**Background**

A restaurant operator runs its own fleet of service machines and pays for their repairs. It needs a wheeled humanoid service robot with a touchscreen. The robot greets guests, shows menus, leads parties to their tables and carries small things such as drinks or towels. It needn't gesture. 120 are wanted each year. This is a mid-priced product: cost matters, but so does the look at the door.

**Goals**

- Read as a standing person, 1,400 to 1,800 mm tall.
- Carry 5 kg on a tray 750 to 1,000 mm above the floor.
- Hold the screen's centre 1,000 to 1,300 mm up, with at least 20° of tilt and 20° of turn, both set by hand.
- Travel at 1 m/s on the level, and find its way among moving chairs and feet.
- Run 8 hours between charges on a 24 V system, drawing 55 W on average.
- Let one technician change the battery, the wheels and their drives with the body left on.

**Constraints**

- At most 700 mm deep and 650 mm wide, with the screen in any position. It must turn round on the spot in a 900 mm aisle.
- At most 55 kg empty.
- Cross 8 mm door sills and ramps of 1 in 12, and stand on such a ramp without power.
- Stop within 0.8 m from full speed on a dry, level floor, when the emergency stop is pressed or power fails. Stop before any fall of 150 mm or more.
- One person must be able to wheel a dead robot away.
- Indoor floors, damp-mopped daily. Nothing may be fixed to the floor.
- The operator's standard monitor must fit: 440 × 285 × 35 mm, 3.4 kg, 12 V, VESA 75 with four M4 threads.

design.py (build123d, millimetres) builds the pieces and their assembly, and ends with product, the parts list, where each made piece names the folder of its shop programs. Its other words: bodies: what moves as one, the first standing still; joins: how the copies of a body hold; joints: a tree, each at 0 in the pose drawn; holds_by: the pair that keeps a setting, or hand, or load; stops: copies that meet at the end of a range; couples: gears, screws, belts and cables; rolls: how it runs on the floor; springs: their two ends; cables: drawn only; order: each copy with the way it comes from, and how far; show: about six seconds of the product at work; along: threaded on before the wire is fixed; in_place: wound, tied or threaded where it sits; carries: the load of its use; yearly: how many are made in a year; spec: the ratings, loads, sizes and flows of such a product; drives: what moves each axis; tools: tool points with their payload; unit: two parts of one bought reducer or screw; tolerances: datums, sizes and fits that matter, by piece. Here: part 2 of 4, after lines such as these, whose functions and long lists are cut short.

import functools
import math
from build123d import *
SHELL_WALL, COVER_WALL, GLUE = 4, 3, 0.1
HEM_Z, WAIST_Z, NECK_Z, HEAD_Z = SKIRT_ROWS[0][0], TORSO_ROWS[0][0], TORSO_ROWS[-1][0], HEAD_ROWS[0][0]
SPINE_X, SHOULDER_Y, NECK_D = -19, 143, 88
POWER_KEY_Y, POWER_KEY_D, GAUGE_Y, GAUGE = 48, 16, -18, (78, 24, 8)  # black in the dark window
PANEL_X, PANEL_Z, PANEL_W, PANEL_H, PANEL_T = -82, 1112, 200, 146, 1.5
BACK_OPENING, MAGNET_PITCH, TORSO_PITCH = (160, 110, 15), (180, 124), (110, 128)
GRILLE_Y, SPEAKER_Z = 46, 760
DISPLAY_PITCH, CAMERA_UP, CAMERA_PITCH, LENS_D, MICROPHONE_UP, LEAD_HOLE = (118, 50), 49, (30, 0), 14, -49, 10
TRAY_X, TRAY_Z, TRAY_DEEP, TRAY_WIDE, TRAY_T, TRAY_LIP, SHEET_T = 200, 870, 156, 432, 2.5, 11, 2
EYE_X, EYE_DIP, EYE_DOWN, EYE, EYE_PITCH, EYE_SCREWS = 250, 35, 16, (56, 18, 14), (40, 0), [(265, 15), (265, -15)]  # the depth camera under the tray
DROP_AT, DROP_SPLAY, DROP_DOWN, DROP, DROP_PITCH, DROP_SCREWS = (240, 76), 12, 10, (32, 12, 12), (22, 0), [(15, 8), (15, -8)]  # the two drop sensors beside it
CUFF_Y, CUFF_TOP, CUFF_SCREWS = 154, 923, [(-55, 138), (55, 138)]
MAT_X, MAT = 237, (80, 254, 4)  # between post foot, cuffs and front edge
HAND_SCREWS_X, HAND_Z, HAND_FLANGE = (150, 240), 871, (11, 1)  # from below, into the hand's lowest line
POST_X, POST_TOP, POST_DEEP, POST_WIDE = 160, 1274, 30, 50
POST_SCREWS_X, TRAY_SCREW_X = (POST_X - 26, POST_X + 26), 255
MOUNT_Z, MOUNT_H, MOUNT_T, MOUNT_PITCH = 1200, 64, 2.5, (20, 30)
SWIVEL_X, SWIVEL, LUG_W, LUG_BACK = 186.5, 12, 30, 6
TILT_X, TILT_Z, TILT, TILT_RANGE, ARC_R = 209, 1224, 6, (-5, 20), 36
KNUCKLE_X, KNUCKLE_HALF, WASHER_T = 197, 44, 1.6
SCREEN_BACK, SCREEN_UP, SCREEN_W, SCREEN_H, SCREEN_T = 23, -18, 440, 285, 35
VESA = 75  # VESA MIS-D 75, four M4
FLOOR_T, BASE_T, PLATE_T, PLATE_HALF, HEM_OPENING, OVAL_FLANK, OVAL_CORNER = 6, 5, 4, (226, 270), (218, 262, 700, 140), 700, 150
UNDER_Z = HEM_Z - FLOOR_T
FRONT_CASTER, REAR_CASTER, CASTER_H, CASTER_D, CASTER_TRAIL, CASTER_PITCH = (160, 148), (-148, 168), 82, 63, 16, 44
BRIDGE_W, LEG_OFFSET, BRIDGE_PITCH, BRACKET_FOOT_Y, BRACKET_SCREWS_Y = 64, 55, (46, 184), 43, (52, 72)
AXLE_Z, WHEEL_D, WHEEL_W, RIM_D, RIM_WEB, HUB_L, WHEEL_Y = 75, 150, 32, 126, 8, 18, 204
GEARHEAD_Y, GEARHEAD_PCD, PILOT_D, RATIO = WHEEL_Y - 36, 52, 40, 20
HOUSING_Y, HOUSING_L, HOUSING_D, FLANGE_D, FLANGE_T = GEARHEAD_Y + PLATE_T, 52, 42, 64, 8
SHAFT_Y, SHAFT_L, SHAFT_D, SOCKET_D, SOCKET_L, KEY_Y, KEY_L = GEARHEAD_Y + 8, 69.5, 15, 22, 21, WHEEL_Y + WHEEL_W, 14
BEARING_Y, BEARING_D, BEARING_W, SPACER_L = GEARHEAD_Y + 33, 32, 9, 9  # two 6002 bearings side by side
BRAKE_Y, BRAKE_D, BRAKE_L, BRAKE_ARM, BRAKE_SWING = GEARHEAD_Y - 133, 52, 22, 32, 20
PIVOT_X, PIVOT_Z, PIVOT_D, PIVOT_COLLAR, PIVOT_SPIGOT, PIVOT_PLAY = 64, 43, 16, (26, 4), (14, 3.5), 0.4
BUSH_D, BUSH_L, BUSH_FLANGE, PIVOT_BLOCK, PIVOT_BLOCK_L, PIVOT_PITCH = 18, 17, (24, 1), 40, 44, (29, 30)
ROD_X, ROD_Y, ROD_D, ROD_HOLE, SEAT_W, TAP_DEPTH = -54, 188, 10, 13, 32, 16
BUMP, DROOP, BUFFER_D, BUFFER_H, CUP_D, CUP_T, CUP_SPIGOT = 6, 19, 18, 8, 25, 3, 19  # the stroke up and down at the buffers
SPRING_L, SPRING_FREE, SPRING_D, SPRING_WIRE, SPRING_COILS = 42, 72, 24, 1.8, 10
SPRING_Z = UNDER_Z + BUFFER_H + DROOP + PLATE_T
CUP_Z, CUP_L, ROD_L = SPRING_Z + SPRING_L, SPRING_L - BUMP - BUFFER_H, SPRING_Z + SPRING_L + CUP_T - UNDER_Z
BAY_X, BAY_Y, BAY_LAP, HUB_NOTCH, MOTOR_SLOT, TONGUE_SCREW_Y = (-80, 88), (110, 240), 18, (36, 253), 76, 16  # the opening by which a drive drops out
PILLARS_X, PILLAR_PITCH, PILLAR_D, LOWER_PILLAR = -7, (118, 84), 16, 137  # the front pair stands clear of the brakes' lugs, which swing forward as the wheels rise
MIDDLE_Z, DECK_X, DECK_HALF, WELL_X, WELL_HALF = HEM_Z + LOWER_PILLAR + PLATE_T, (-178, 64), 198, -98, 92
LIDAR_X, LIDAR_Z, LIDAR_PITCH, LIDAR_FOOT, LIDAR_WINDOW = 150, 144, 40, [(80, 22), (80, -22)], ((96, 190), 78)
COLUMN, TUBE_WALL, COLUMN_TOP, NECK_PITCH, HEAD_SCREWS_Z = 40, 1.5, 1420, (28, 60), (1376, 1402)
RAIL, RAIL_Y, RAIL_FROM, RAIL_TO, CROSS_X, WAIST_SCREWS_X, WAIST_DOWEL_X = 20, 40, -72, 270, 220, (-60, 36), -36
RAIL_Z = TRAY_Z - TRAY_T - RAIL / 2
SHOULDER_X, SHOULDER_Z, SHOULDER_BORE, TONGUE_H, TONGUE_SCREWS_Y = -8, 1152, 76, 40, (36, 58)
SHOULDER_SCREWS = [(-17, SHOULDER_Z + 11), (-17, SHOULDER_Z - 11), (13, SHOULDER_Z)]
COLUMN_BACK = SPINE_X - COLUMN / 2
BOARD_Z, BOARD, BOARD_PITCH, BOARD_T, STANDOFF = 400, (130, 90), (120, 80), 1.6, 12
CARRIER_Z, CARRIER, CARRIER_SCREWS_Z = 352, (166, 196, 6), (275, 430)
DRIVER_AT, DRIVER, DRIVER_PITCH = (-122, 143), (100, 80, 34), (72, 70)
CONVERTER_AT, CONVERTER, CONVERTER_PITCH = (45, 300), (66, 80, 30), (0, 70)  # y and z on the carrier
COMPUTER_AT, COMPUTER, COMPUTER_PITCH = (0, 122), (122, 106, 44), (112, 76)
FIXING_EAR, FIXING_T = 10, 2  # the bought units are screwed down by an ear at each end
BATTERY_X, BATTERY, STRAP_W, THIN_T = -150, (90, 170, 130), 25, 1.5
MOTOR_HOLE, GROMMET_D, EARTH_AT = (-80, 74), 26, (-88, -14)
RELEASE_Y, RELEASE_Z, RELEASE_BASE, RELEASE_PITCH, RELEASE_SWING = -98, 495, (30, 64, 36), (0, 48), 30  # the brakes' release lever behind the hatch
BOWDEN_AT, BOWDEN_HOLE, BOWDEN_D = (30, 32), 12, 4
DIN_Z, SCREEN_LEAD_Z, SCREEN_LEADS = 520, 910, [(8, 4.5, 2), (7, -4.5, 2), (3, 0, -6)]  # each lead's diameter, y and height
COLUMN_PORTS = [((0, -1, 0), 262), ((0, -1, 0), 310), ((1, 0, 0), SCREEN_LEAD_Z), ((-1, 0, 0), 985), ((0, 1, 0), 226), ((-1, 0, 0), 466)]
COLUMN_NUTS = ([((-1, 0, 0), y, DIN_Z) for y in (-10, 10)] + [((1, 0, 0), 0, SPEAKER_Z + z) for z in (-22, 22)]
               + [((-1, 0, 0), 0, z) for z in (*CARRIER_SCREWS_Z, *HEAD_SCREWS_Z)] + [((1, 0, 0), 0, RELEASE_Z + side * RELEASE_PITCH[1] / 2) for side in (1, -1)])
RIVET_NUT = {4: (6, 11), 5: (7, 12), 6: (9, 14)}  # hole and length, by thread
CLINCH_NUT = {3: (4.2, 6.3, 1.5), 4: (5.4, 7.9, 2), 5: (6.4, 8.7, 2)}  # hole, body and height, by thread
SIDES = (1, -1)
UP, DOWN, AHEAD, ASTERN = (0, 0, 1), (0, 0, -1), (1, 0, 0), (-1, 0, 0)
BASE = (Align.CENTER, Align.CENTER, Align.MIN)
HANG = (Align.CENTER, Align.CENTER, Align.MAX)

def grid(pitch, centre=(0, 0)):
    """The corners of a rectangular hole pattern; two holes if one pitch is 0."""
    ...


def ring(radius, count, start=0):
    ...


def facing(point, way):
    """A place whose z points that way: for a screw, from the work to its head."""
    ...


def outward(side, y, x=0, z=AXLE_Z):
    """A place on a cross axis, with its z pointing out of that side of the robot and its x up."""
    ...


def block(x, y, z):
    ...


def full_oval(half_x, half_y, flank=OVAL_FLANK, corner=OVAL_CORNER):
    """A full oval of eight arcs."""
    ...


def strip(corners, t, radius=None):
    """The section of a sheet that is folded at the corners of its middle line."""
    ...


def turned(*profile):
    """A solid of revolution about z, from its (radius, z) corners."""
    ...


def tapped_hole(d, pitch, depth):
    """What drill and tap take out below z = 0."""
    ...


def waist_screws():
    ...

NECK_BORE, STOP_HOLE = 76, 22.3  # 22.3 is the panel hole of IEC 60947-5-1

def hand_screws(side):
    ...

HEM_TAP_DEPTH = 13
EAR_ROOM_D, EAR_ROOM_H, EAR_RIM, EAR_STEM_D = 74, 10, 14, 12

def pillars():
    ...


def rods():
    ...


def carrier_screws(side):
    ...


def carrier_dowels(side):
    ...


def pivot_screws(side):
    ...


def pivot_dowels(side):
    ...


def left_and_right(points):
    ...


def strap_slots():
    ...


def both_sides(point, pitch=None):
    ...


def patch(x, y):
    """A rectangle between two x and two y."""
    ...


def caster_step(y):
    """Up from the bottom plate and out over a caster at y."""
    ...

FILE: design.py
def make_caster_bracket():
    """One for each front caster; the lidar passes between them."""
    with BuildPart() as bracket:
        extrude(Plane.YZ * strip([(BRACKET_FOOT_Y, BASE_T / 2), *caster_step(FRONT_CASTER[1])], BASE_T), BRIDGE_W / 2, both=True)
        ends = bracket.edges().filter_by(Axis.Z).group_by(Axis.Y)
        fillet(ends[0] + ends[-1], 10)
        with Locations(*[p for y in BRACKET_SCREWS_Y for p in grid((BRIDGE_PITCH[0], 0), (0, y))]):
            Hole(2.75)
        with Locations(*grid((CASTER_PITCH, CASTER_PITCH), (0, FRONT_CASTER[1]))):
            Hole(2.5)
    return bracket.part


def make_drive_carrier():
    """A whole drive stands on it, and its wheel's load presses it up against the bottom plate. Turned over, it serves the right side."""
    tongue = PILLAR_PITCH[0] / 2 + 12
    with BuildPart() as carrier:
        with BuildSketch() as outline:
            add(patch((BAY_X[0] - BAY_LAP, BAY_X[1] + BAY_LAP), (BAY_Y[0] - BAY_LAP, WHEEL_Y - 4)))
            add(patch((PILLARS_X - tongue, PILLARS_X + tongue), (2, BAY_Y[0])))
            fillet(outline.vertices(), 8)
            with Locations(*[(0, y) for y in (40, 70, 100)]):
                SlotOverall(60, 8, mode=Mode.SUBTRACT)  # cooling air
            for d, points in ((5.5, carrier_screws(1) + pivot_screws(1) + rods()[:1]), (DOWEL[0], pivot_dowels(1)), (DOWEL[0] + 0.2, carrier_dowels(1)),
                              (14, [p for p in pillars() if p[1] > 0])):
                with Locations(*points):
                    Circle(d / 2, mode=Mode.SUBTRACT)
        extrude(amount=BASE_T)
    return carrier.part


def pivot_block_holes():
    return {"screws": [facing((x, y, 0), DOWN) for x, y in grid(PIVOT_PITCH)], "dowels": [facing((x, y, 0), DOWN) for x, y in grid((PIVOT_PITCH[0], 0))],
            "bore": [facing((0, PIVOT_BLOCK_L / 2, PIVOT_Z - UNDER_Z), (0, 1, 0))]}


def make_pivot_block():
    """Its two dowel holes are drilled and reamed together with its carrier's, in a jig that holds its bore square, and set the wheel's toe."""
    places = pivot_block_holes()
    with BuildPart() as pivot:
        Box(PIVOT_BLOCK, PIVOT_BLOCK_L, PIVOT_BLOCK, align=BASE)
        for d, name in ((BUSH_D, "bore"), (DOWEL[0], "dowels")):
            with Locations(*places[name]):
                Hole(d / 2)
        with Locations(*places["screws"]):
            add(tapped_hole(5, 0.8, HEM_TAP_DEPTH), mode=Mode.SUBTRACT)
    return pivot.part


PIVOT_L = PIVOT_COLLAR[1] + PIVOT_BLOCK_L + 2 * BUSH_FLANGE[1] + PIVOT_PLAY


def make_pivot_pin():
    """An M8 screw draws its collar against the drive plate; a washer on its far end keeps it in the bushes."""
    spigot, collar, journal = PIVOT_SPIGOT[0] / 2 - 0.015, PIVOT_COLLAR[0] / 2, PIVOT_D / 2 - 0.02
    with BuildPart() as pin:
        with BuildSketch(Plane.XZ):
            Polygon((0, -PIVOT_L), (journal - 1, -PIVOT_L), (journal, 1 - PIVOT_L), (journal, -PIVOT_COLLAR[1]), (collar, -PIVOT_COLLAR[1]), (collar, 0), (spigot, 0),
                    (spigot, PIVOT_SPIGOT[1] - LEAD_IN), (spigot - LEAD_IN, PIVOT_SPIGOT[1]), (0, PIVOT_SPIGOT[1]), align=None)
        revolve(axis=Axis.Z)
        for d, pitch, end in ((8, 1.25, Pos(0, 0, PIVOT_SPIGOT[1])), (6, 1, facing((0, 0, -PIVOT_L), DOWN))):
            with Locations(end):
                add(tapped_hole(d, pitch, TAP_DEPTH), mode=Mode.SUBTRACT)
    return pin.part


@functools.cache
def make_left_drive_plate():
    """A trailing arm between gearhead and bearing housing; its tail is folded out to a seat for the spring. The pivot lies ahead of the axle and above the floor,
    so two thirds of the thrust add to the wheel's load, and two thirds of the braking force come off it."""
    t, rim, boss = PLATE_T, FLANGE_D / 2 + 1, PIVOT_COLLAR[0] / 2 + 2
    back, front, fold = ROD_X - SEAT_W / 2, ROD_X + SEAT_W / 2, SPRING_Z + 2 * t
    with BuildPart() as plate:
        with BuildSketch(Plane.XZ.offset(-HOUSING_Y)) as outline:
            Polygon((back, fold), (front + t, fold), (-rim / 2, AXLE_Z - rim), (rim / 2, AXLE_Z - rim), (PIVOT_X - boss, PIVOT_Z - boss), (PIVOT_X + boss, PIVOT_Z - boss),
                    (PIVOT_X + boss, PIVOT_Z + boss), (rim / 2, AXLE_Z + rim), (-rim / 2, AXLE_Z + rim), (back, AXLE_Z), align=None)
            fillet([v for v in outline.vertices() if abs(v.Y - fold) > 1], 10)
            with Locations((0, AXLE_Z)):
                Circle(PILOT_D / 2 + 0.15, mode=Mode.SUBTRACT)
                with PolarLocations(GEARHEAD_PCD / 2, 4, 45):
                    Circle(2.75, mode=Mode.SUBTRACT)
            with Locations((PIVOT_X, PIVOT_Z)):
                Circle(PIVOT_SPIGOT[0] / 2, mode=Mode.SUBTRACT)
        extrude(amount=t)
        extrude(Plane.YZ.offset(ROD_X) * strip([(HOUSING_Y - t / 2, fold), (HOUSING_Y - t / 2, SPRING_Z - t / 2), (ROD_Y + SPRING_D / 2 + 1, SPRING_Z - t / 2)], t), SEAT_W / 2, both=True)
        fillet(plate.edges().filter_by(Axis.Z).group_by(Axis.Y)[-1], 8)
        with Locations((ROD_X, ROD_Y, SPRING_Z)):
            Hole(ROD_HOLE / 2)
    return plate.part


def make_right_drive_plate():
    with BuildPart() as plate:
        add(make_left_drive_plate())
        mirror(about=Plane.XZ, mode=Mode.REPLACE)
    return plate.part


CLIP_Z, CLIP_W, CLIP_D, LIP_D, LEAD_IN = BEARING_Y - HOUSING_Y + 2 * BEARING_W, 1.3, 33.7, 28, 0.5  # groove for DIN 472 32 x 1.2


def make_bearing_housing():
    """The bearings go in from the wheel's end against a shoulder; the circlip lies just inside that mouth."""
    floor = BEARING_Y - HOUSING_Y
    with BuildPart() as housing:
        with BuildSketch(Plane.XZ):
            Polygon((PILOT_D / 2 + LEAD_IN, 0), (FLANGE_D / 2 - LEAD_IN, 0), (FLANGE_D / 2, LEAD_IN), (FLANGE_D / 2, FLANGE_T), (HOUSING_D / 2, FLANGE_T),
                    (HOUSING_D / 2, HOUSING_L - 1), (HOUSING_D / 2 - 1, HOUSING_L), (BEARING_D / 2 + LEAD_IN, HOUSING_L), (BEARING_D / 2, HOUSING_L - 1),
                    (BEARING_D / 2, CLIP_Z + CLIP_W), (CLIP_D / 2, CLIP_Z + CLIP_W), (CLIP_D / 2, CLIP_Z), (BEARING_D / 2, CLIP_Z),
                    (BEARING_D / 2, floor), (LIP_D / 2, floor), (LIP_D / 2, 3.5), (PILOT_D / 2, 3.5), (PILOT_D / 2, LEAD_IN), align=None)
        revolve(axis=Axis.Z)
        with PolarLocations(GEARHEAD_PCD / 2, 4, 45):
            Cylinder(2.75, FLANGE_T, align=BASE, mode=Mode.SUBTRACT)
    return housing.part


SHOULDER_D, DRIVE_D, DRIVE_KEY, DRIVE_DEPTH, WHEEL_KEY, WHEEL_KEYWAY = 19, 12, 4, 20, 5, 9.8  # keys to DIN 6885


def keyseats():
    """The floors of the open slot through the socket's wall, and of the wheel's keyseat."""
    with BuildSketch(Plane.YZ.offset(DRIVE_D / 2 - 1.5)) as slot:
        with Locations((0, DRIVE_DEPTH / 2 - 3)):
            SlotOverall(DRIVE_DEPTH + 4, DRIVE_KEY, rotation=90)
    with BuildSketch(Plane.YZ.offset(SHAFT_D / 2 - 3)) as keyseat:
        with Locations((0, KEY_Y - SHAFT_Y)):
            SlotOverall(KEY_L, WHEEL_KEY, rotation=90)
    return slot.sketch, keyseat.sketch


def make_wheel_shaft():
    """The gearhead's keyed shaft enters the socket; the bearings stand against the shoulder."""
    shoulder, hub = BEARING_Y - SHAFT_Y, BEARING_Y - SHAFT_Y + 2 * BEARING_W
    with BuildPart() as shaft:
        with BuildSketch(Plane.XZ):
            Polygon((0, DRIVE_DEPTH), (DRIVE_D / 2 + 0.01, DRIVE_DEPTH), (DRIVE_D / 2 + 0.01, LEAD_IN), (DRIVE_D / 2 + LEAD_IN, 0), (SOCKET_D / 2, 0),
                    (SOCKET_D / 2, SOCKET_L), (SHOULDER_D / 2, SOCKET_L + 1.5), (SHOULDER_D / 2, shoulder), (SHAFT_D / 2 + 0.005, shoulder),
                    (SHAFT_D / 2 + 0.005, hub), (SHAFT_D / 2 - 0.015, hub + 1), (SHAFT_D / 2 - 0.015, SHAFT_L - LEAD_IN), (SHAFT_D / 2 - LEAD_IN, SHAFT_L), (0, SHAFT_L), align=None)
        revolve(axis=Axis.Z)
        with Locations((0, 0, SHAFT_L)):
            add(tapped_hole(6, 1, TAP_DEPTH), mode=Mode.SUBTRACT)
        for floor in keyseats():
            extrude(floor, 8, dir=AHEAD, mode=Mode.SUBTRACT)
    return shaft.part


SPACER_D, HUB_D, RIM_T, RIM_HOLES, BEAD_W, BEAD_H = 20, 32, 5, (38, 6, 24), 8, 2


def make_wheel_spacer():
    with BuildPart() as spacer:
        Cylinder(SPACER_D / 2, SPACER_L, align=BASE)
        Hole(SHAFT_D / 2 + 0.1)
    return spacer.part


def make_wheel_rim():
    """Dished over the bearing housing, so that the load stands close to the bearings. The groove takes the tyre's bead."""
    web = WHEEL_W - RIM_WEB
    with BuildPart() as rim:
        with BuildSketch(Plane.XZ):
            Polygon((RIM_D / 2 - RIM_T, 0), (RIM_D / 2, 0), (RIM_D / 2, WHEEL_W - 1), (RIM_D / 2 - 1, WHEEL_W), (HUB_D / 2, WHEEL_W),
                    (HUB_D / 2, web + HUB_L - 1), (HUB_D / 2 - 1, web + HUB_L), (SHAFT_D / 2, web + HUB_L), (SHAFT_D / 2, web + LEAD_IN),
                    (SHAFT_D / 2 + LEAD_IN, web), (RIM_D / 2 - RIM_T, web), align=None)
            with Locations((RIM_D / 2, WHEEL_W / 2)):
                Rectangle(2 * BEAD_H, BEAD_W, mode=Mode.SUBTRACT)
        revolve(axis=Axis.Z)
        with PolarLocations(*RIM_HOLES[:2]):
            Hole(RIM_HOLES[2] / 2)
        add(block((0, WHEEL_KEYWAY), (-WHEEL_KEY / 2, WHEEL_KEY / 2), (web, web + HUB_L)), mode=Mode.SUBTRACT)
    return rim.part


def stud_bar(d, length, thread, pitch):
    """Round bar, chamfered and tapped at both ends."""
    with BuildPart() as bar:
        Cylinder(d / 2, length, align=BASE)
        chamfer(bar.edges().filter_by(GeomType.CIRCLE), LEAD_IN)
        with Locations(facing((0, 0, 0), DOWN), (0, 0, length)):
            add(tapped_hole(thread, pitch, TAP_DEPTH), mode=Mode.SUBTRACT)
    return bar.part


def make_guide_rod():
    """It ties the spring's cup down to the drive carrier, and bears a buffer each side of the drive plate's seat."""
    return stud_bar(ROD_D, ROD_L, 5, 0.8)


def make_spring_cup():
    with BuildPart() as cup:
        Cylinder(CUP_D / 2, CUP_T, align=BASE)
        Cylinder(CUP_SPIGOT / 2, CUP_L, align=HANG)
        chamfer(cup.edges().sort_by(Axis.Z)[0], 1)
        Hole(ROD_D / 2 + 0.15)
    return cup.part


def make_suspension_spring():
    with BuildPart() as spring:
        Cylinder(SPRING_D / 2, SPRING_L, align=BASE)
        Hole(SPRING_D / 2 - SPRING_WIRE)
    return spring.part


def make_lower_pillar():
    return stud_bar(PILLAR_D, LOWER_PILLAR, 6, 1)


def unit_screws():
    return both_sides(DRIVER_AT, DRIVER_PITCH) + both_sides(COMPUTER_AT, COMPUTER_PITCH)


def make_middle_deck():
    """With the pillars it boxes the bottom plate across the motors' slot. The battery is lifted out through the well between its wings."""
    with BuildPart() as plate:
        with BuildSketch() as outline:
            with Locations((sum(DECK_X) / 2, 0)):
                Rectangle(DECK_X[1] - DECK_X[0], 2 * DECK_HALF)
            fillet(outline.vertices().group_by(Axis.X)[0], 20)
            with Locations((WELL_X, 0)):
                Rectangle(100, 2 * WELL_HALF, align=(Align.MAX, Align.CENTER), mode=Mode.SUBTRACT)
            fillet([v for v in outline.vertices() if abs(v.Y) < WELL_HALF + 1 or v.X > 0], 8)
            for d, points in ((6.6, pillars()), (CLINCH_NUT[4][0], unit_screws() + [EARTH_AT]), (GROMMET_D, both_sides(MOTOR_HOLE)), (BOWDEN_HOLE, both_sides(BOWDEN_AT))):
                with Locations(*points):
                    Circle(d / 2, mode=Mode.SUBTRACT)
        extrude(amount=-PLATE_T)
    return plate.part


def board_screws():
    return grid(BOARD_PITCH, (0, BOARD_Z - CARRIER_Z))


def converters():
    return [(-side * CONVERTER_AT[0], CONVERTER_AT[1] - CARRIER_Z) for side in SIDES]


def converter_screws():
    return [p for centre in converters() for p in grid(CONVERTER_PITCH, centre)]


def make_board_carrier():
    """On the column's back, it turns control board and converters toward the hatch."""
    with BuildPart() as plate:
        with BuildSketch():
            RectangleRounded(*CARRIER)
            for d, points in ((5.5, [(0, z - CARRIER_Z) for z in CARRIER_SCREWS_Z]), (4.2, board_screws()), (CLINCH_NUT[4][0], converter_screws())):
                with Locations(*points):
                    Circle(d / 2, mode=Mode.SUBTRACT)
        extrude(amount=SHEET_T)
    return plate.part


def make_battery_tray():
    """It lies on the rear caster bridge, under that bridge's screws."""
    wall, bridge = BATTERY[0] / 2 + 2 + THIN_T / 2, REAR_CASTER[0] - BATTERY_X
    with BuildPart() as tray:
        extrude(Plane.XZ * strip([(-wall, 22), (-wall, THIN_T / 2), (wall, THIN_T / 2), (wall, 60)], THIN_T), BRIDGE_PITCH[1] / 2 + 9, both=True)
        fillet([e for e in tray.edges().filter_by(Axis.X) if e.center().Z > 20], 6)
        with Locations(*grid(BRIDGE_PITCH, (bridge, 0))):
            Hole(2.75)
        extrude(Pos(bridge, 0) * strap_slots(), THIN_T, dir=UP, mode=Mode.SUBTRACT)
    return tray.part


LIDAR_FOOT_Z = UNDER_Z - PLATE_T


def make_lidar_bracket():
    """Its foot is screwed under the bottom plate, so that it comes out downward with the lidar on it."""
    t, top = PLATE_T, LIDAR_Z - LIDAR_FOOT_Z
    with BuildPart() as bracket:
        extrude(Plane.XZ * strip([(68, t / 2), (105, t / 2), (105, top - t / 2), (LIDAR_X + 36, top - t / 2)], t, 1.25 * t), 36, both=True)
        ends = bracket.edges().filter_by(Axis.Z).group_by(Axis.X)
        fillet(ends[0] + ends[-1], 8)
        with Locations(*LIDAR_FOOT):
            Hole(2.75)
        with Locations(*grid((LIDAR_PITCH, LIDAR_PITCH), (LIDAR_X, 0))):
            Hole(1.7)
    return bracket.part


# ================================================================ column, tray and screen mount
def box_tube(deep, wide, length):
    with BuildPart() as tube:
        with BuildSketch():
            RectangleRounded(deep, wide, 2 * TUBE_WALL)
            RectangleRounded(deep - 2 * TUBE_WALL, wide - 2 * TUBE_WALL, TUBE_WALL, mode=Mode.SUBTRACT)
        extrude(amount=length)
    return tube.part


COLUMN_Z, PORT_D = MIDDLE_Z + BASE_T, 25


def column_seat(way, y, z):
    return facing(Vector(0, y, z - COLUMN_Z) + Vector(way) * (COLUMN / 2), way)


def column_holes():
    return [(PORT_D, [column_seat(way, 0, z) for way, z in COLUMN_PORTS]), (RIVET_NUT[5][0], [column_seat(*nut) for nut in COLUMN_NUTS])]


def drilled_tube(deep, wide, length, holes):
    with BuildPart() as tube:
        add(box_tube(deep, wide, length))
        for d, places in holes:
            with Locations(*places):
                Cylinder(d / 2, 2 * TUBE_WALL + 1, mode=Mode.SUBTRACT)
    return tube.part


def make_column_tube():
    return drilled_tube(COLUMN, COLUMN, COLUMN_TOP - COLUMN_Z, column_holes())


def flange(size, corner, holes, t=PLATE_T):
    with BuildPart() as plate:
        with BuildSketch():
            RectangleRounded(*size, corner)
            for d, points in holes:
                with Locations(*points):
                    Circle(d / 2, mode=Mode.SUBTRACT)
        extrude(amount=t)
    return plate.part

def make_column_foot():
    """Its bolts go through the deck into the pillars."""
    return flange([v + 24 for v in PILLAR_PITCH], 12, [(6.6, grid(PILLAR_PITCH)), (20, [(SPINE_X - PILLARS_X, 0)]),
                                                        (BOWDEN_HOLE + 5, both_sides((BOWDEN_AT[0] - PILLARS_X, BOWDEN_AT[1])))], BASE_T)


def column_hole(x=0):
    """A plate slides on with play, and is welded in a jig, with the column in one corner of its hole."""
    play = 0.6
    with BuildSketch() as hole:
        with Locations((x + play / 2 - 0.02, play / 2 - 0.02)):
            RectangleRounded(COLUMN + play, COLUMN + play, 2 * TUBE_WALL)
    return hole.sketch


WAIST_PLATE_X, WAIST_PLATE_Z, DOWEL = sum(WAIST_SCREWS_X) / 2, RAIL_Z - RAIL / 2 - BASE_T, (5, 10)


def waist_plate_holes():
    return {6: [(x - WAIST_PLATE_X, y) for x, y in waist_screws()], DOWEL[0]: both_sides((WAIST_DOWEL_X - WAIST_PLATE_X, RAIL_Y))}


def make_waist_plate():
    """The tray's rails lie on it, steel on steel, placed by two dowels."""
    with BuildPart() as plate:
        add(flange((WAIST_SCREWS_X[1] - WAIST_SCREWS_X[0] + 24, 2 * RAIL_Y + 24), 10, waist_plate_holes().items(), BASE_T))
        extrude(column_hole(SPINE_X - WAIST_PLATE_X), BASE_T, dir=UP, mode=Mode.SUBTRACT)
    return plate.part


def make_neck_plate():
    """The head stands on it; the notches take the heads of its screws."""
    with BuildPart() as plate:
        with BuildSketch():
            Circle(NECK_BORE / 2 - 1)
            add(column_hole(), mode=Mode.SUBTRACT)
            with Locations(*[(x, y + math.copysign(10, y)) for x, y in grid(NECK_PITCH)]):
                SlotOverall(30, 10, rotation=90, mode=Mode.SUBTRACT)
        extrude(amount=PLATE_T)
    return plate.part


def tongue_screws():
    return [(side * y, SHOULDER_Z) for side in SIDES for y in TONGUE_SCREWS_Y]


def make_back_plate():
    """Welded to the column behind the torso's opening. The arms' brackets are screwed to its slots, and four spacers carry the torso."""
    half, top, low = TONGUE_SCREWS_Y[1] + 12, TORSO_PITCH[1] / 2 + 8, SHOULDER_Z - PANEL_Z - 12
    with BuildPart() as plate:
        with BuildSketch() as outline:
            Rectangle(22, 2 * top)
            with Locations((0, (top + low) / 2)):
                Rectangle(2 * half, top - low)
            with Locations((0, -TORSO_PITCH[1] / 2)):
                Rectangle(TORSO_PITCH[0] + 16, 16)
            fillet(outline.vertices(), 6)
            with Locations(*grid(TORSO_PITCH)):
                Circle(2, mode=Mode.SUBTRACT)
            with Locations(*[(y, z - PANEL_Z) for y, z in tongue_screws()]):
                SlotOverall(10, 5.5, mode=Mode.SUBTRACT)
        extrude(amount=PLATE_T)
    return plate.part


def tongue_holes():
    return [facing((COLUMN_BACK + PLATE_T, y, 0), AHEAD) for y in TONGUE_SCREWS_Y]


def make_shoulder_bracket():
    """Screwed to the arm on the bench; its tongue goes through the torso's shoulder to the back plate. Turned over, it serves the right arm."""
    x, y = COLUMN_BACK + PLATE_T / 2, SHOULDER_Y - PLATE_T / 2
    with BuildPart() as bracket:
        extrude(strip([(SHOULDER_SCREWS[2][0] + 11, y), (x, y), (x, TONGUE_SCREWS_Y[0] - 10)], PLATE_T), TONGUE_H / 2, both=True)
        fillet(bracket.edges().filter_by(Axis.Y).group_by(Axis.X)[-1] + bracket.edges().filter_by(Axis.X).group_by(Axis.Y)[0], 8)
        with Locations(*[outward(1, SHOULDER_Y, u, z - SHOULDER_Z) for u, z in SHOULDER_SCREWS]):
            Hole(3.3, PLATE_T)
        with Locations(*tongue_holes()):
            Hole(CLINCH_NUT[5][0] / 2, PLATE_T)
    return bracket.part


def make_speaker_plate():
    with BuildPart() as plate:
        with BuildSketch():
            RectangleRounded(2 * GRILLE_Y + 66, 70, 6)
            with Locations(*grid((0, 44))):
                Circle(2.75, mode=Mode.SUBTRACT)
            with Locations(*[p for side in SIDES for p in grid((0, 48), (side * GRILLE_Y, 0))]):
                Circle(2.25, mode=Mode.SUBTRACT)
        extrude(amount=SHEET_T)
    return plate.part


def make_lever_plate():
    """On the column's front, it holds the brakes' release lever out beside the switchgear."""
    return flange((RELEASE_BASE[0] - RELEASE_Y, RELEASE_BASE[1]), 6, [(5.5, grid((RELEASE_Y, RELEASE_PITCH[1])))])


def rail_seats(xs, side=1):
    """Places on a rail's upper wall, or its lower one."""
    return [facing((0, side * RAIL / 2, x - RAIL_FROM), (0, side, 0)) for x in xs]


def rail_holes():
    """The waist screws' heads pass the upper wall and bear on the lower one."""
    return [(RIVET_NUT[6][0], rail_seats((*POST_SCREWS_X, TRAY_SCREW_X))), (11, rail_seats(WAIST_SCREWS_X)),
            (6.6, rail_seats(WAIST_SCREWS_X, -1)), (DOWEL[0] + 0.4, rail_seats([WAIST_DOWEL_X], -1))]


def make_tray_rail():
    return drilled_tube(RAIL, RAIL, RAIL_TO - RAIL_FROM, rail_holes())


def cross_holes():
    return [(3, [facing((0, -RAIL / 2, RAIL_Y - RAIL / 2), (0, -1, 0))])]  # vent for welding


def make_cross_tube():
    return drilled_tube(RAIL, RAIL, 2 * RAIL_Y - RAIL, cross_holes())


def tray_screws():
    return [(x, side * RAIL_Y) for x in (*POST_SCREWS_X, TRAY_SCREW_X) for side in SIDES]


def cuff_screws():
    return [(TRAY_X + x, side * y) for side in SIDES for x, y in CUFF_SCREWS]


def drop_brackets():
    return [Pos(DROP_AT[0], side * DROP_AT[1]) * Rot(0, 0, side * DROP_SPLAY) for side in SIDES]


def sensor_screws():
    return EYE_SCREWS + [tuple((at * Pos(*p)).position)[:2] for at in drop_brackets() for p in DROP_SCREWS]


def make_tray_plate():
    """The slots for the hands' screws let the nylon arms grow and shrink."""
    edge = (TRAY_WIDE - TRAY_T) / 2
    with BuildPart() as tray:
        extrude(Plane.YZ * strip([(-edge, -TRAY_LIP), (-edge, -TRAY_T / 2), (edge, -TRAY_T / 2), (edge, -TRAY_LIP)], TRAY_T), TRAY_DEEP / 2, both=True)
        fillet(tray.edges().filter_by(Axis.Y).group_by(Axis.Z)[0], 4)
        for d, points in ((6.6, tray_screws()), (CLINCH_NUT[4][0], cuff_screws()), (4.5, sensor_screws())):
            with Locations(*[(x - TRAY_X, y) for x, y in points]):
                Hole(d / 2)
        with BuildSketch():
            with Locations(*[(x - TRAY_X, y) for x, y in left_and_right(hand_screws)]):
                SlotOverall(12, 5.5)
        extrude(amount=-TRAY_T, mode=Mode.SUBTRACT)
    return tray.part


def make_tray_mat():
    """The heads of the tray's and the sensors' screws stand in its holes, below its face."""
    return flange(MAT[:2], 6, [(d, [(x - MAT_X, y) for x, y in points]) for d, points in ((12, tray_screws()[4:]), (9, sensor_screws()))], MAT[2])


def eye_seat(x, down):
    """A sensor's back on its bracket; z is its line of sight."""
    return Pos(x, 0, -SHEET_T / 2) * Rot(0, EYE_DIP, 0) * facing((SHEET_T / 2, 0, -down), AHEAD)


def eye_bracket(x, down, size, pitch, screws):
    """Under the tray, it turns a sensor down toward the floor ahead."""
    leg, dip = down + size[1] / 2, math.radians(EYE_DIP)
    with BuildPart() as bracket:
        extrude(Plane.XZ * strip([(screws[0][0] + 9, -SHEET_T / 2), (x, -SHEET_T / 2), (x - leg * math.sin(dip), -SHEET_T / 2 - leg * math.cos(dip))], SHEET_T),
                size[0] / 2, both=True)
        with Locations(*screws):
            Hole(CLINCH_NUT[4][0] / 2, SHEET_T)
        with Locations(*[eye_seat(x, down) * Pos(*p) for p in grid(pitch)]):
            Hole(1.7, SHEET_T)
    return bracket.part


def make_camera_bracket():
    return eye_bracket(EYE_X, EYE_DOWN, EYE, EYE_PITCH, EYE_SCREWS)


def make_sensor_bracket():
    return eye_bracket(0, DROP_DOWN, DROP, DROP_PITCH, DROP_SCREWS)


def make_hand_cuff():
    """It closes over the hand's inner side and top."""
    top = CUFF_TOP - TRAY_Z - SHEET_T / 2
    with BuildPart() as cuff:
        extrude(Plane.YZ * strip([(CUFF_Y - 26, SHEET_T / 2), (CUFF_Y, SHEET_T / 2), (CUFF_Y, top), (CUFF_Y + 46, top)], SHEET_T), TRAY_DEEP / 2, both=True)
        ends = cuff.edges().filter_by(Axis.Z).group_by(Axis.Y)
        fillet(ends[0] + ends[-1], 4)
        with Locations(*CUFF_SCREWS):
            Hole(2.25)
    return cuff.part


POST_Z, POST_FACE = TRAY_Z + BASE_T, POST_X + POST_DEEP / 2


def post_holes():
    return [(RIVET_NUT[5][0], [facing((POST_DEEP / 2, y, z), AHEAD) for y, z in grid(MOUNT_PITCH, (0, MOUNT_Z - POST_Z))])]


def make_post_tube():
    return drilled_tube(POST_DEEP, POST_WIDE, POST_TOP - POST_Z, post_holes())


def make_post_foot():
    return flange((72, 102), 8, [(6.6, [(x - POST_X, side * RAIL_Y) for x in POST_SCREWS_X for side in SIDES]), (12, [(0, 0)])], BASE_T)


def make_mount_base():
    """About the swivel axis, at the mount's middle."""
    web, lug = POST_FACE - SWIVEL_X + MOUNT_T / 2, (MOUNT_H - MOUNT_T) / 2
    with BuildPart() as base:
        extrude(Plane.XZ * strip([(8, lug), (web, lug), (web, -lug), (8, -lug)], MOUNT_T), 18, both=True)
        fillet(base.edges().filter_by(Axis.Z).group_by(Axis.X)[-1], 13)
        Hole(3.15)
        with Locations(*[facing((0, y, z), AHEAD) for y, z in grid(MOUNT_PITCH)]):
            Hole(2.75)
    return base.part


KNUCKLE_LUG = MOUNT_H / 2 - MOUNT_T - WASHER_T


def make_mount_knuckle():
    """About the swivel axis. Two lugs point back, and their corners end the swivel; two cheeks point forward."""
    t, web, pivot = MOUNT_T, KNUCKLE_X - SWIVEL_X + MOUNT_T / 2, (TILT_X - SWIVEL_X, TILT_Z - MOUNT_Z)
    low, high = pivot[1] - ARC_R - 12, pivot[1] + 10
    with BuildPart() as knuckle:
        extrude(Pos(0, 0, low) * strip([(pivot[0] + 9, t / 2 - KNUCKLE_HALF), (web, t / 2 - KNUCKLE_HALF), (web, KNUCKLE_HALF - t / 2),
                                        (pivot[0] + 9, KNUCKLE_HALF - t / 2)], t), high - low, dir=UP)
        fillet(knuckle.edges().filter_by(Axis.Y).group_by(Axis.X)[-1], 6)
        with BuildSketch(Plane.YZ):
            with Locations(*[(0, side * (KNUCKLE_LUG - 2 * t - 2 + 10)) for side in SIDES]):
                Rectangle(LUG_W + 2 * 3, 20)
        extrude(amount=web + t, mode=Mode.SUBTRACT)
        lug = KNUCKLE_LUG - t / 2
        extrude(Plane.XZ * strip([(-LUG_BACK, lug), (web, lug), (web, -lug), (-LUG_BACK, -lug)], t), LUG_W / 2, both=True)
        Hole(3.15)
        with Locations(*[outward(1, 0, pivot[0], pivot[1] - z) for z in (0, ARC_R)]):
            Hole(3.15)
    return knuckle.part


YOKE_HALF = KNUCKLE_HALF + WASHER_T + MOUNT_T


def make_tilt_yoke():
    """About the tilt axis. The ends of its arc slots stop the tilt."""
    t, web, cheek = MOUNT_T, SCREEN_BACK - MOUNT_T / 2, YOKE_HALF - MOUNT_T / 2
    low, high, play = -ARC_R - 10, 10, math.degrees(0.2 / ARC_R)
    with BuildPart() as yoke:
        extrude(Pos(0, 0, low) * strip([(-20, -cheek), (web, -cheek), (web, cheek), (-20, cheek)], t), high - low, dir=UP)
        with BuildSketch(Plane.XZ):
            Polygon((-21, low + 10), (-12, high + 1), (-21, high + 1), align=None)
        extrude(amount=YOKE_HALF, both=True, mode=Mode.SUBTRACT)
        with BuildSketch(Plane.YZ.offset(SCREEN_BACK - t)):
            with Locations((0, SCREEN_UP)):
                RectangleRounded(2 * (YOKE_HALF - 2 * t), 100, 6)
            with Locations(*grid((VESA, VESA), (0, SCREEN_UP))):
                Circle(2.25, mode=Mode.SUBTRACT)
        extrude(amount=t)
        with BuildSketch(Plane.YZ.offset(SCREEN_BACK - t)):  # bend reliefs
            with Locations(*[(side * (YOKE_HALF - 2 * t), z) for side in SIDES for z in (low - 1.5, high + 1.5)]):
                Rectangle(2 * t, 3)
        extrude(amount=t, mode=Mode.SUBTRACT)
        with BuildSketch(Plane.XZ):
            Circle(3.15)
            SlotArc(Edge.make_circle(ARC_R, start_angle=270 - TILT_RANGE[1] + play, end_angle=270 - TILT_RANGE[0] - play), 6.4)
        extrude(amount=YOKE_HALF, both=True, mode=Mode.SUBTRACT)
    return yoke.part


# ================================================================ circuit boards
EAR_BOARD_D, EAR_BOARD_HOLE, BOARD_CORNER = 68, EAR_STEM_D + 0.6, 3
BOARD_PLUGS = {**{name: (x, 37) for name, x in (("supply", -46), ("left ear", -28), ("stop", -10), ("right ear", 7), ("contactor", 26), ("logic relay", 45))},
               **{name: (x, -37) for name, x in (("left driver", -47), ("left floor", -33), ("computer", -20), ("slot light", -8), ("charger", 3),
                                                 ("hatch", 17), ("right floor", 33), ("right driver", 47))},
               "left drop": (-58, 18), "front stop": (-58, 2), "right drop": (58, 12), "release": (58, 25)}
VH_PITCH = 3.96  # the supply's plug is a JST VH


def make_control_board():
    with BuildPart() as board:
        with BuildSketch():
            RectangleRounded(*BOARD, BOARD_CORNER)
            with Locations(*grid(BOARD_PITCH)):
                Circle(1.6, mode=Mode.SUBTRACT)
        extrude(amount=BOARD_T)
    return board.part


def make_ear_board():
    with BuildPart() as board:
        Cylinder(EAR_BOARD_D / 2, BOARD_T, align=BASE)
        Hole(EAR_BOARD_HOLE / 2)
    return board.part


# ================================================================ bought parts
def make_screw(standard, d, length):
    """A socket screw: cap head ISO 4762 or button head ISO 7380."""
    across, high, key = {"ISO4762": {5: (8.5, 5, 4), 6: (10, 6, 5)},
                         "ISO7380": {3: (5.7, 1.65, 2), 4: (7.6, 2.2, 2.5), 5: (9.5, 2.75, 3), 6: (10.5, 3.3, 4), 8: (14, 4.4, 5)}}[standard][d]
    head = [(across / 2, 0.9 * high), (0.45 * across, high)] if standard == "ISO4762" else [(across / 2, 0.15 * high), (0.45 * across, 0.4 * high), (0.21 * across, high)]
    with BuildPart() as screw:
        add(turned((0, -length), (d / 2 - 0.1 * d, -length), (d / 2, 0.1 * d - length), (d / 2, 0), (across / 2, 0), *head, (0, high)))
        with BuildSketch(Plane.XY.offset(high)):
            RegularPolygon(key / 2, 6, major_radius=False)
        extrude(amount=-0.55 * high, mode=Mode.SUBTRACT)
    return screw.part


def make_countersunk_screw():
    with BuildPart() as screw:
        add(turned((0, -16), (1.6, -16), (2, -15.6), (2, -2.48), (4.48, 0), (0, 0)))
        with BuildSketch():
            RegularPolygon(1.25, 6, major_radius=False)
        extrude(amount=-1.5, mode=Mode.SUBTRACT)
    return screw.part


def make_nut(d, flats, high, collar=0):
    with BuildPart() as nut:
        with BuildSketch():
            RegularPolygon(flats / 2, 6, major_radius=False)
        extrude(amount=high)
        if collar:
            Cylinder(0.47 * flats, high + collar, align=BASE)
        Hole(d / 2)
    return nut.part


def make_sleeve(outside, bore, length, align=BASE):
    with BuildPart() as sleeve:
        Cylinder(outside / 2, length, align=align)
        if bore:
            Hole(bore / 2)
    return sleeve.part


def make_rivet_nut(d):
    """The bulge that setting raises behind the wall is left off"""
    return make_sleeve(RIVET_NUT[d][0], d, RIVET_NUT[d][1], HANG)


def make_hand_nut():
    """A rivet nut with a flat head, on which the hand stands."""
    (hole, length), (head, high) = RIVET_NUT[5], HAND_FLANGE
    return turned((2.5, -length), (hole / 2, -length), (hole / 2, 0), (head / 2, 0), (head / 2, high), (2.5, high))


def make_pivot_bush():
    """Its flange lies on z = 0."""
    flange_d, t = BUSH_FLANGE
    return turned((PIVOT_D / 2, t - BUSH_L), (BUSH_D / 2 - 0.3, t - BUSH_L), (BUSH_D / 2, t + 1 - BUSH_L), (BUSH_D / 2, 0), (flange_d / 2, 0), (flange_d / 2, t), (PIVOT_D / 2, t))


def make_clinch_nut(d):
    hole, body, high = CLINCH_NUT[d]
    return turned((d / 2, -0.9), (hole / 2, -0.9), (hole / 2, 0), (body / 2, 0), (body / 2, high), (d / 2, high))


def make_grommet(hole, wall):
    r, lip = hole / 2, min(1.5, 0.06 * hole)
    return turned((r - 3, 1.5), (r + 1.5, 1.5), (r + 1.5, 0), (r, 0), (r, -wall), (r + lip, -wall), (r, -wall - 1.5), (r - 3, -wall - 1.5))


def make_harness_bush():
    """A tube plug with a hole, which keeps the head's leads off the column's edge."""
    with BuildPart() as bush:
        add(make_tube_cap(COLUMN, COLUMN))
        Hole(15)
    return bush.part


def make_hex_spacer():
    length = COLUMN_BACK - PLATE_T - PANEL_X - SHELL_WALL
    with BuildPart() as spacer:
        with BuildSketch():
            RegularPolygon(3.5, 6, major_radius=False)
        extrude(amount=length)
        Cylinder(2, 6, align=HANG)
        with Locations((0, 0, length)):
            Cylinder(2, 14, align=HANG, mode=Mode.SUBTRACT)
    return spacer.part


def make_stud():
    with BuildPart() as stud:
        add(turned((0, -20), (1.55, -20), (2, -19.5), (2, 0), (0, 0)))
        with BuildSketch():
            RegularPolygon(1, 6, major_radius=False)
        extrude(amount=-2.5, mode=Mode.SUBTRACT)
    return stud.part


def make_earth_lug():
    with BuildPart() as lug:
        add(make_sleeve(8, 4.3, 0.8))
        add(block((-2, 2), (3, 9), (0, 0.8)))
        add(block((-2, 2), (8, 15), (0, 4)))
    return lug.part


def make_cord_grip():
    """A split grommet that its hole squeezes shut on the screen's three leads."""
    with BuildPart() as grip:
        add(make_grommet(GROMMET_D, SHELL_WALL))
        with Locations((0, 0, 1.5)):
            Cylinder(GROMMET_D / 2 - 2, SHELL_WALL + 3, align=HANG)
        for d, y, up in SCREEN_LEADS:
            with Locations((y, up)):
                Hole(d / 2)
    return grip.part


def make_tube_cap(deep, wide):
    """Its three fins are 1 larger than the tube's bore when free; they are drawn pressed back to its size"""
    bore = (deep - 2 * TUBE_WALL, wide - 2 * TUBE_WALL)
    with BuildPart() as cap:
        with BuildSketch():
            RectangleRounded(deep, wide, 2 * TUBE_WALL)
        extrude(amount=3)
        fillet(cap.edges().group_by(Axis.Z)[-1], 1.5)
        with BuildSketch():
            RectangleRounded(bore[0] - 2.4, bore[1] - 2.4, 1)
        extrude(amount=-10)
        with BuildSketch(*[Plane.XY.offset(-z) for z in (3, 6, 9)]):
            RectangleRounded(bore[0] + 0.06, bore[1] + 0.06, TUBE_WALL)
        extrude(amount=-0.7)
        Box(bore[0] - 5, bore[1] - 5, 10, align=HANG, mode=Mode.SUBTRACT)
    return cap.part


def make_unit(size, corner, holes, d, depth, sockets=()):
    """A boxed unit that stands on z = 0, with tapped holes in its underside and sockets (x, y) in its top."""
    with BuildPart() as unit:
        with BuildSketch():
            RectangleRounded(*size[:2], corner)
        extrude(amount=size[2])
        chamfer(unit.edges().group_by(Axis.Z)[-1], 1.5)
        for x, y in holes:
            with Locations((x, y)):
                Cylinder(d / 2, depth, align=BASE, mode=Mode.SUBTRACT)
        for x, y in sockets:
            with Locations((x, y, size[2])):
                Box(11, 9, 2 * PLUG_H)
    return unit.part


def make_eared_unit(size, pitch, d, ears, sockets):
    """A boxed unit with a fixing ear at both ends of one of its sides: 0 for x, 1 for y."""
    body = [v - 2 * FIXING_EAR * (k == ears) for k, v in enumerate(size)]
    with BuildPart() as unit:
        add(make_unit(body, 4, [], 0, 0, sockets))
        with BuildSketch():
            RectangleRounded(*size[:2], 4)
            with Locations(*grid(pitch)):
                Circle(d / 2 + 0.25, mode=Mode.SUBTRACT)
        extrude(amount=FIXING_T)
    return unit.part


PLUG_H = 6  # plugs stand this high on the units
DRIVER_SOCKETS = {"motor": (38, -18), "brake": (38, 0), "encoder": (38, 18), "plus": (10, -16), "minus": (10, 16), "bus": (-18, 0)}
CONVERTER_SOCKETS = {"plus": (-10, 20), "minus": (10, 20), "a": (-20, -20), "b": (0, -20), "c": (20, -20)}
COMPUTER_SOCKETS = {"supply": (-44, 0), "link": (44, 0), **{k: (x, y) for k, (x, y) in enumerate((x, y) for y in (-36, 36) for x in (-42, -26, -10, 6, 22, 38))}}
BATTERY_SOCKETS = {"plus": (36, 62), "minus": (36, -56), "charge": (20, -72)}


def make_servo_driver():
    return make_eared_unit(DRIVER, DRIVER_PITCH, 4, 1, DRIVER_SOCKETS.values())


def make_converter():
    return make_eared_unit(CONVERTER, CONVERTER_PITCH, 4, 1, CONVERTER_SOCKETS.values())


def make_computer():
    return make_eared_unit(COMPUTER, COMPUTER_PITCH, 4, 0, COMPUTER_SOCKETS.values())


def make_gearhead():
    with BuildPart() as case:
        add(turned((4.05, -54), (30, -54), (30, -1), (29, 0), (PILOT_D / 2 - 0.01, 0), (PILOT_D / 2 - 0.01, 6.5), (PILOT_D / 2 - 0.5, 7), (DRIVE_D / 2 + 0.05, 7),
                   (DRIVE_D / 2 + 0.05, -12), (24, -12), (24, -48), (4.05, -48)))
        with PolarLocations(GEARHEAD_PCD / 2, 4, 45):
            Cylinder(2.5, 10, align=HANG, mode=Mode.SUBTRACT)
    return case.part


def make_gearhead_output():
    """Planet carriers and output shaft, with its key."""
    with BuildPart() as output:
        add(turned((4.1, -47.8), (23.5, -47.8), (23.5, -12.1), (DRIVE_D / 2, -12.1), (DRIVE_D / 2, 26.5), (DRIVE_D / 2 - 0.5, 27), (0, 27), (0, -29), (4.1, -29)))
        with BuildSketch(Plane.YZ.offset(DRIVE_D / 2 - 2.5)):
            with Locations((0, 18)):
                SlotOverall(16, DRIVE_KEY - 0.02, rotation=90)
        extrude(amount=DRIVE_KEY)
    return output.part


def make_motor_stator():
    with BuildPart() as stator:
        with BuildSketch(Plane.XY.offset(-54)) as section:
            Rectangle(57, 57)
            chamfer(section.vertices(), 11)
        extrude(amount=-68)
        add(turned((0, -123), (4.05, -123), (4.05, -114), (15, -114), (15, -62), (4.05, -62), (4.05, -53), (0, -53)), mode=Mode.SUBTRACT)
    return stator.part


def make_motor_rotor():
    return turned((0, -156), (4, -156), (4, -113.9), (14.5, -113.9), (14.5, -62.1), (4, -62.1), (4, -30), (0, -30))


BRAKE_RING, BRAKE_LUG_Z = (36, 3), 20  # the release ring's bore and width, and the lug for its Bowden cable


def make_motor_brake():
    """About y. Its release ring turns in the groove."""
    with BuildPart() as brake:
        with BuildSketch(Plane.XZ):
            Circle(BRAKE_D / 2)
            add(patch((0, BRAKE_ARM + 4), (BRAKE_LUG_Z, BRAKE_D / 2)))
            Circle(4.1, mode=Mode.SUBTRACT)
        extrude(amount=BRAKE_L / 2, both=True)
        with BuildSketch(Plane.XZ):
            Circle(BRAKE_D / 2)
            Circle(BRAKE_RING[0] / 2 - 0.05, mode=Mode.SUBTRACT)
            add(patch((0, BRAKE_D), (BRAKE_LUG_Z, BRAKE_D)), mode=Mode.SUBTRACT)
        extrude(amount=BRAKE_RING[1] / 2 + 0.05, both=True, mode=Mode.SUBTRACT)
        with Locations((BRAKE_ARM - 1, 0, 0)):
            Hole(BOWDEN_D / 2 + 0.1)
    return brake.part


def make_brake_arm():
    """Pulled up, its ring cams the armature off the disc; the brake's springs turn it back."""
    with BuildPart() as arm:
        with BuildSketch(Plane.XZ):
            Circle(BRAKE_LUG_Z - 0.2)
            with Locations((BRAKE_ARM / 2, 0)):
                SlotCenterToCenter(BRAKE_ARM, 8)
            Circle(BRAKE_RING[0] / 2, mode=Mode.SUBTRACT)
        extrude(amount=BRAKE_RING[1] / 2, both=True)
    return arm.part


LEVER_PIVOT, LEVER, LEVER_CABLES, LEVER_SHELF = (8, 22), (10, 12, 110), (14, 22), (-32, -26)  # up and out; bar; the cables' pitch and arm; their stop


def lever_bar(turn, play=0):
    """The lever's outline, up and out from its base."""
    with BuildSketch() as bar:
        with Locations(Pos(*LEVER_PIVOT) * Rot(0, 0, 90 - turn) * Pos(LEVER[2] / 2, 0)):
            SlotCenterToCenter(LEVER[2], LEVER[1])
        with Locations(LEVER_PIVOT):
            Circle(LEVER[1] / 2 + 2 + play)
    return Plane.YZ * bar.sketch


def make_release_base():
    """Its back lies on z = 0. The ends of its pocket stop the lever."""
    wide, high, deep = RELEASE_BASE
    with BuildPart() as base:
        add(make_unit(RELEASE_BASE, 3, grid(RELEASE_PITCH), 5, 10))
        add(block((-wide / 2 + 3, wide / 2 - 3), LEVER_SHELF, (deep - 2, LEVER_PIVOT[1] + LEVER_CABLES[1] + 6)))
        for turn in (0, RELEASE_SWING):
            extrude(lever_bar(turn, 0.2), LEVER[0] / 2 + 0.1, both=True, mode=Mode.SUBTRACT)
        with Locations(facing((0, *LEVER_PIVOT), AHEAD)):
            Cylinder(3, wide)
        with Locations(*[facing((x, LEVER_SHELF[1], z), (0, 1, 0)) for x, z in grid((LEVER_CABLES[0], 0), (0, LEVER_PIVOT[1] + LEVER_CABLES[1]))]):
            Hole(BOWDEN_D / 2 + 0.1, 8)
    return base.part


def make_release_lever():
    with BuildPart() as lever:
        extrude(lever_bar(0), LEVER[0] / 2, both=True)
        with Locations(facing((0, LEVER_PIVOT[0], LEVER_PIVOT[1] + LEVER_CABLES[1]), AHEAD)):
            Cylinder(3, LEVER_CABLES[0] + 6)
        with Locations((0, LEVER_PIVOT[0], LEVER_PIVOT[1] + LEVER[2] + LEVER[1] / 2)):
            Cylinder(9, 55, align=HANG)
        with Locations(facing((0, *LEVER_PIVOT), AHEAD)):
            Hole(3.05)
    return lever.part


def make_motor_encoder():
    return turned((0, -162), (23, -162), (25, -160), (25, -144), (4.1, -144), (4.1, -157), (0, -157))


def make_tyre():
    """Stretched by 4% onto the rim, it holds 25 N m; its bead keeps it from walking off."""
    bore = RIM_D - 5
    with BuildPart() as tyre:
        Cylinder(WHEEL_D / 2, WHEEL_W, align=BASE)
        fillet(tyre.edges().filter_by(GeomType.CIRCLE), 5)
        Hole(bore / 2)
        with Locations((0, 0, (WHEEL_W - BEAD_W) / 2 + 0.1)):
            add(make_sleeve(RIM_D, bore - 2 * BEAD_H, BEAD_W - 0.2))
    return tyre.part


def make_key():
    with BuildPart() as key:
        with BuildSketch(Plane.YZ.offset(SHAFT_D / 2 - 3)):
            SlotOverall(KEY_L - 0.1, WHEEL_KEY - 0.02, rotation=90)
        extrude(amount=WHEEL_KEY)
    return key.part


def make_circlip():
    """With its two lugs, 5.4 wide."""
    with BuildPart() as clip:
        with BuildSketch():
            Circle(CLIP_D / 2)
            Circle(CLIP_D / 2 - 3.2, mode=Mode.SUBTRACT)
            Rectangle(CLIP_D, 8, align=(Align.MIN, Align.CENTER), mode=Mode.SUBTRACT)
            with Locations(*ring(CLIP_D / 2 - 2.8, 1, 25), *ring(CLIP_D / 2 - 2.8, 1, -25)):
                Circle(2.6)
                Circle(1.25, mode=Mode.SUBTRACT)
        extrude(amount=1.2)
    return clip.part


def make_drop_sensor():
    with BuildPart() as sensor:
        add(make_unit(DROP, 2, grid(DROP_PITCH), 3, 6))
        with Locations(*[(x, 0, DROP[2]) for x in (-4, 4)]):
            Hole(3, 1)
    return sensor.part


def make_depth_camera():
    with BuildPart() as camera:
        add(make_unit(EYE, 5, grid(EYE_PITCH), 3, 6))
        with Locations(*[(x, 0, EYE[2]) for x in (-18, 0, 18)]):
            Hole(4, 1)
    return camera.part


def make_power_key():
    return turned((0, -20), (6, -20), (6, -12), (POWER_KEY_D / 2, -12), (POWER_KEY_D / 2, 0), (9, 0), (9, 1), (8, 1.5), (6, 1.5), (0, 0.7))


CROWN_Z = CASTER_H - 12


def make_caster_plate():
    with BuildPart() as plate:
        with BuildSketch(Plane.XY.offset(CASTER_H)):
            RectangleRounded(CASTER_PITCH + 14, CASTER_PITCH + 14, 7)
            with Locations(*grid((CASTER_PITCH, CASTER_PITCH))):
                Circle(2.75, mode=Mode.SUBTRACT)
        extrude(amount=-2.5)
        with Locations((0, 0, CROWN_Z)):
            add(turned((0, 10), (0, -4), (12, -4), (12, -0.1), (5, -0.1), (5, 4), (20, 4), (20, 10)))
    return plate.part


def make_caster_fork():
    axle = (-CASTER_TRAIL, CASTER_D / 2)
    with BuildPart() as fork:
        with Locations((0, 0, CROWN_Z)):
            add(make_sleeve(42, 10.1, 3.95))
        with BuildSketch(Plane.XZ.offset(12.5), Plane.XZ.offset(-15)):
            Polygon((-14, CROWN_Z + 2), (axle[0] - 9, axle[1] + 2), (axle[0] - 5, axle[1] - 7), (axle[0] + 6, axle[1] - 7), (14, CROWN_Z - 8), (14, CROWN_Z + 2), align=None)
        extrude(amount=2.5)
        with Locations(outward(1, 0, *axle)):
            Cylinder(3, 33)
    return fork.part


def make_caster_wheel():
    with BuildPart() as wheel:
        Cylinder(CASTER_D / 2, 20)
        fillet(wheel.edges().filter_by(GeomType.CIRCLE), 4)
        Cylinder(7, 24.6)
        Hole(3.05)
    return wheel.part


def make_lidar():
    with BuildPart() as lidar:
        add(turned((0, 0), (35, 0), (35, 22), (31, 25), (28, 41), (25, 44), (0, 44)))
        with Locations(*grid((LIDAR_PITCH, LIDAR_PITCH))):
            Cylinder(1.5, 7, align=BASE, mode=Mode.SUBTRACT)
    return lidar.part


LIGHT_X, LIGHT_H = 92, 8


def make_slot_light():
    with BuildPart() as light:
        with BuildSketch():
            add(full_oval(214, 254))
            add(full_oval(202, 242, OVAL_FLANK - 12, OVAL_CORNER - 12), mode=Mode.SUBTRACT)
            split(bisect_by=Plane.YZ.offset(LIGHT_X))
        extrude(amount=-LIGHT_H)
    return light.part


def make_battery_strap():
    """Round battery, tray and bridge."""
    half, top = BATTERY[1] / 2, BASE_T + THIN_T + BATTERY[2]
    with BuildPart() as strap:
        with BuildSketch(Plane.YZ):
            with Locations((0, top / 2)):
                RectangleRounded(2 * half + 3, top + 3, 1.6)
                Rectangle(2 * half, top, mode=Mode.SUBTRACT)
        extrude(amount=STRAP_W / 2, both=True)
    return strap.part


BREAKER, FUSE, RELAY, LOGIC_FUSE, LOGIC_RELAY, MINUS = (63, 18, 72), (44, 18, 60), (16, 36, 62), (-12, 18, 60), (-31, 18, 60), (-56, 30, 48)  # y, width, depth


def make_din_rail():
    """Top-hat rail 35 x 7.5 to EN 60715."""
    with BuildPart() as rail:
        extrude(Plane.YZ * strip([(-17.5, 7), (-13, 7), (-13, 0.5), (13, 0.5), (13, 7), (17.5, 7)], 1, 0.8), 76, both=True)
        with Locations(*grid((20, 0))):
            Hole(2.75)
    return rail.part

def make_din_device(width, depth):
    with BuildPart() as device:
        with BuildSketch(Plane.YZ):
            Polygon((-40, 3), (-18, 3), (-17, 6.4), (-17.6, 6.4), (-17.6, 7.5), (17.6, 7.5), (17.6, 6.4), (17, 6.4), (18, 3), (40, 3), (40, 46),
                    (22, 46), (22, depth), (6, depth), (6, depth + 6), (-2, depth + 6), (-2, depth), (-22, depth), (-22, 46), (-40, 46), align=None)
        extrude(amount=width / 2, both=True)
    return device.part


def make_speaker():
    with BuildPart() as speaker:
        add(make_unit((62, 66, 58), 8, grid((0, 48)), 4, 10))
        add(turned((0, 50), (8, 48), (25, 56.5), (27, 58), (0, 58)), mode=Mode.SUBTRACT)
    return speaker.part


DISPLAY, CAMERA = (128, 70, 14), (40, 26, 10)


def make_face_display():
    """Its face lies on z = 0."""
    return make_eared_unit(DISPLAY, DISPLAY_PITCH, 3, 0, [(0, -10), (0, 10)])


def make_camera():
    with BuildPart() as camera:
        add(make_eared_unit(CAMERA, CAMERA_PITCH, 3, 0, [(0, 0)]))
        Cylinder(LENS_D / 2, 14, align=HANG)
    return camera.part


SCREEN_SOCKETS = [(-60, -62), (-82, -62), (-104, -56)]  # across and up from the screen's middle


def make_screen_case():
    """Its back lies on z = 0."""
    with BuildPart() as case:
        with BuildSketch():
            RectangleRounded(SCREEN_W, SCREEN_H, 22)
        extrude(amount=SCREEN_T)
        fillet(case.edges().group_by(Axis.Z)[0], 2)
        fillet(case.edges().group_by(Axis.Z)[-1], 4)
        with BuildSketch(Plane.XY.offset(SCREEN_T)):
            RectangleRounded(SCREEN_W - 12, SCREEN_H - 12, 16)
        extrude(amount=-3, mode=Mode.SUBTRACT)
        with Locations(*grid((VESA, VESA))):
            Cylinder(2, 10, align=BASE, mode=Mode.SUBTRACT)
        with Locations(*SCREEN_SOCKETS):
            Box(16, 14, 4, align=HANG)
    return case.part


def make_screen_glass():
    with BuildPart() as glass:
        with BuildSketch(Plane.XY.offset(SCREEN_T)):
            RectangleRounded(SCREEN_W - 14.4, SCREEN_H - 14.4, 14.8)
        extrude(amount=-3)
    return glass.part


def make_lock_barrel():
    """A sector in its inner end stops the plug after a quarter turn."""
    with BuildPart() as barrel:
        add(turned((5.55, -23), (8, -23), (8, 0), (10.5, 0), (10.5, 1.5), (9, 3), (7.1, 3), (7.1, 0), (5.55, 0)))
        with BuildSketch(Plane.XY.offset(-23)):
            Polygon((1, -1), (1, 9), (-9, 9), (-9, -1), align=None)
        extrude(amount=3, mode=Mode.SUBTRACT)
    return barrel.part


def make_lock_plug():
    with BuildPart() as plug:
        add(turned((0, -25), (5.5, -25), (5.5, 0.05), (7, 0.05), (7, 5), (5, 8), (0, 8)))
        add(block((-3, 3), (-3, 3), (-27.4, -25)))
        add(block((-1, 1), (0, 7.5), (-22.9, -20.1)))
        with BuildSketch(Plane.XY.offset(5)):
            with Locations((0, 11)):
                SlotOverall(30, 5, rotation=90)
        extrude(amount=6)
        with Locations((0, 0, -28)):
            Cylinder(2, 13, align=BASE, mode=Mode.SUBTRACT)
    return plug.part


STOP_TRAVEL = 4


def make_stop_body():
    return turned((0, -42), (10.5, -42), (10.5, -14), (11, -14), (11, 0), (14, 0), (14, 3), (11, 6), (6.05, 6), (6.05, -2), (8.1, -2),
                  (8.1, -5 - STOP_TRAVEL), (0, -5 - STOP_TRAVEL))


def make_stop_mushroom():
    with BuildPart() as mushroom:
        add(turned((0, -5), (8, -5), (8, -2), (6, -2), (6, 11), (15, 11), (15, 23), (0, 23)))
        fillet(mushroom.edges().sort_by(Axis.Z)[-1], 5)
    return mushroom.part


def make_charging_socket():
    with BuildPart() as socket:
        add(turned((0, -20), (7, -20), (7, -13), (9.5, -13), (9.5, 0), (14, 0), (14, 2), (11, 5), (8, 5), (8, -6), (0, -6)))
        with Locations((0, 0, -6)):
            with PolarLocations(4, 3, 90):
                Cylinder(1.2, 8, align=BASE)
    return socket.part


# ================================================================ assembly
def placed(piece, places):
    return [at * piece for at in places]


def spots(points, z, way=UP):
    return [facing((x, y, z), way) for x, y in points]


def each_side(y, x=0, z=AXLE_Z):
    return [outward(side, y, x, z) for side in SIDES]


def moved(places, z):
    return [at * Pos(0, 0, z) for at in places]


def behind(places, z):
    """Places on the far side of a wall, looking the other way."""
    return [at * Pos(0, 0, -z) * Rot(180, 0, 0) for at in places]


COLUMN_AT, BATTERY_Z = Pos(SPINE_X, 0, COLUMN_Z), HEM_Z + BASE_T + THIN_T
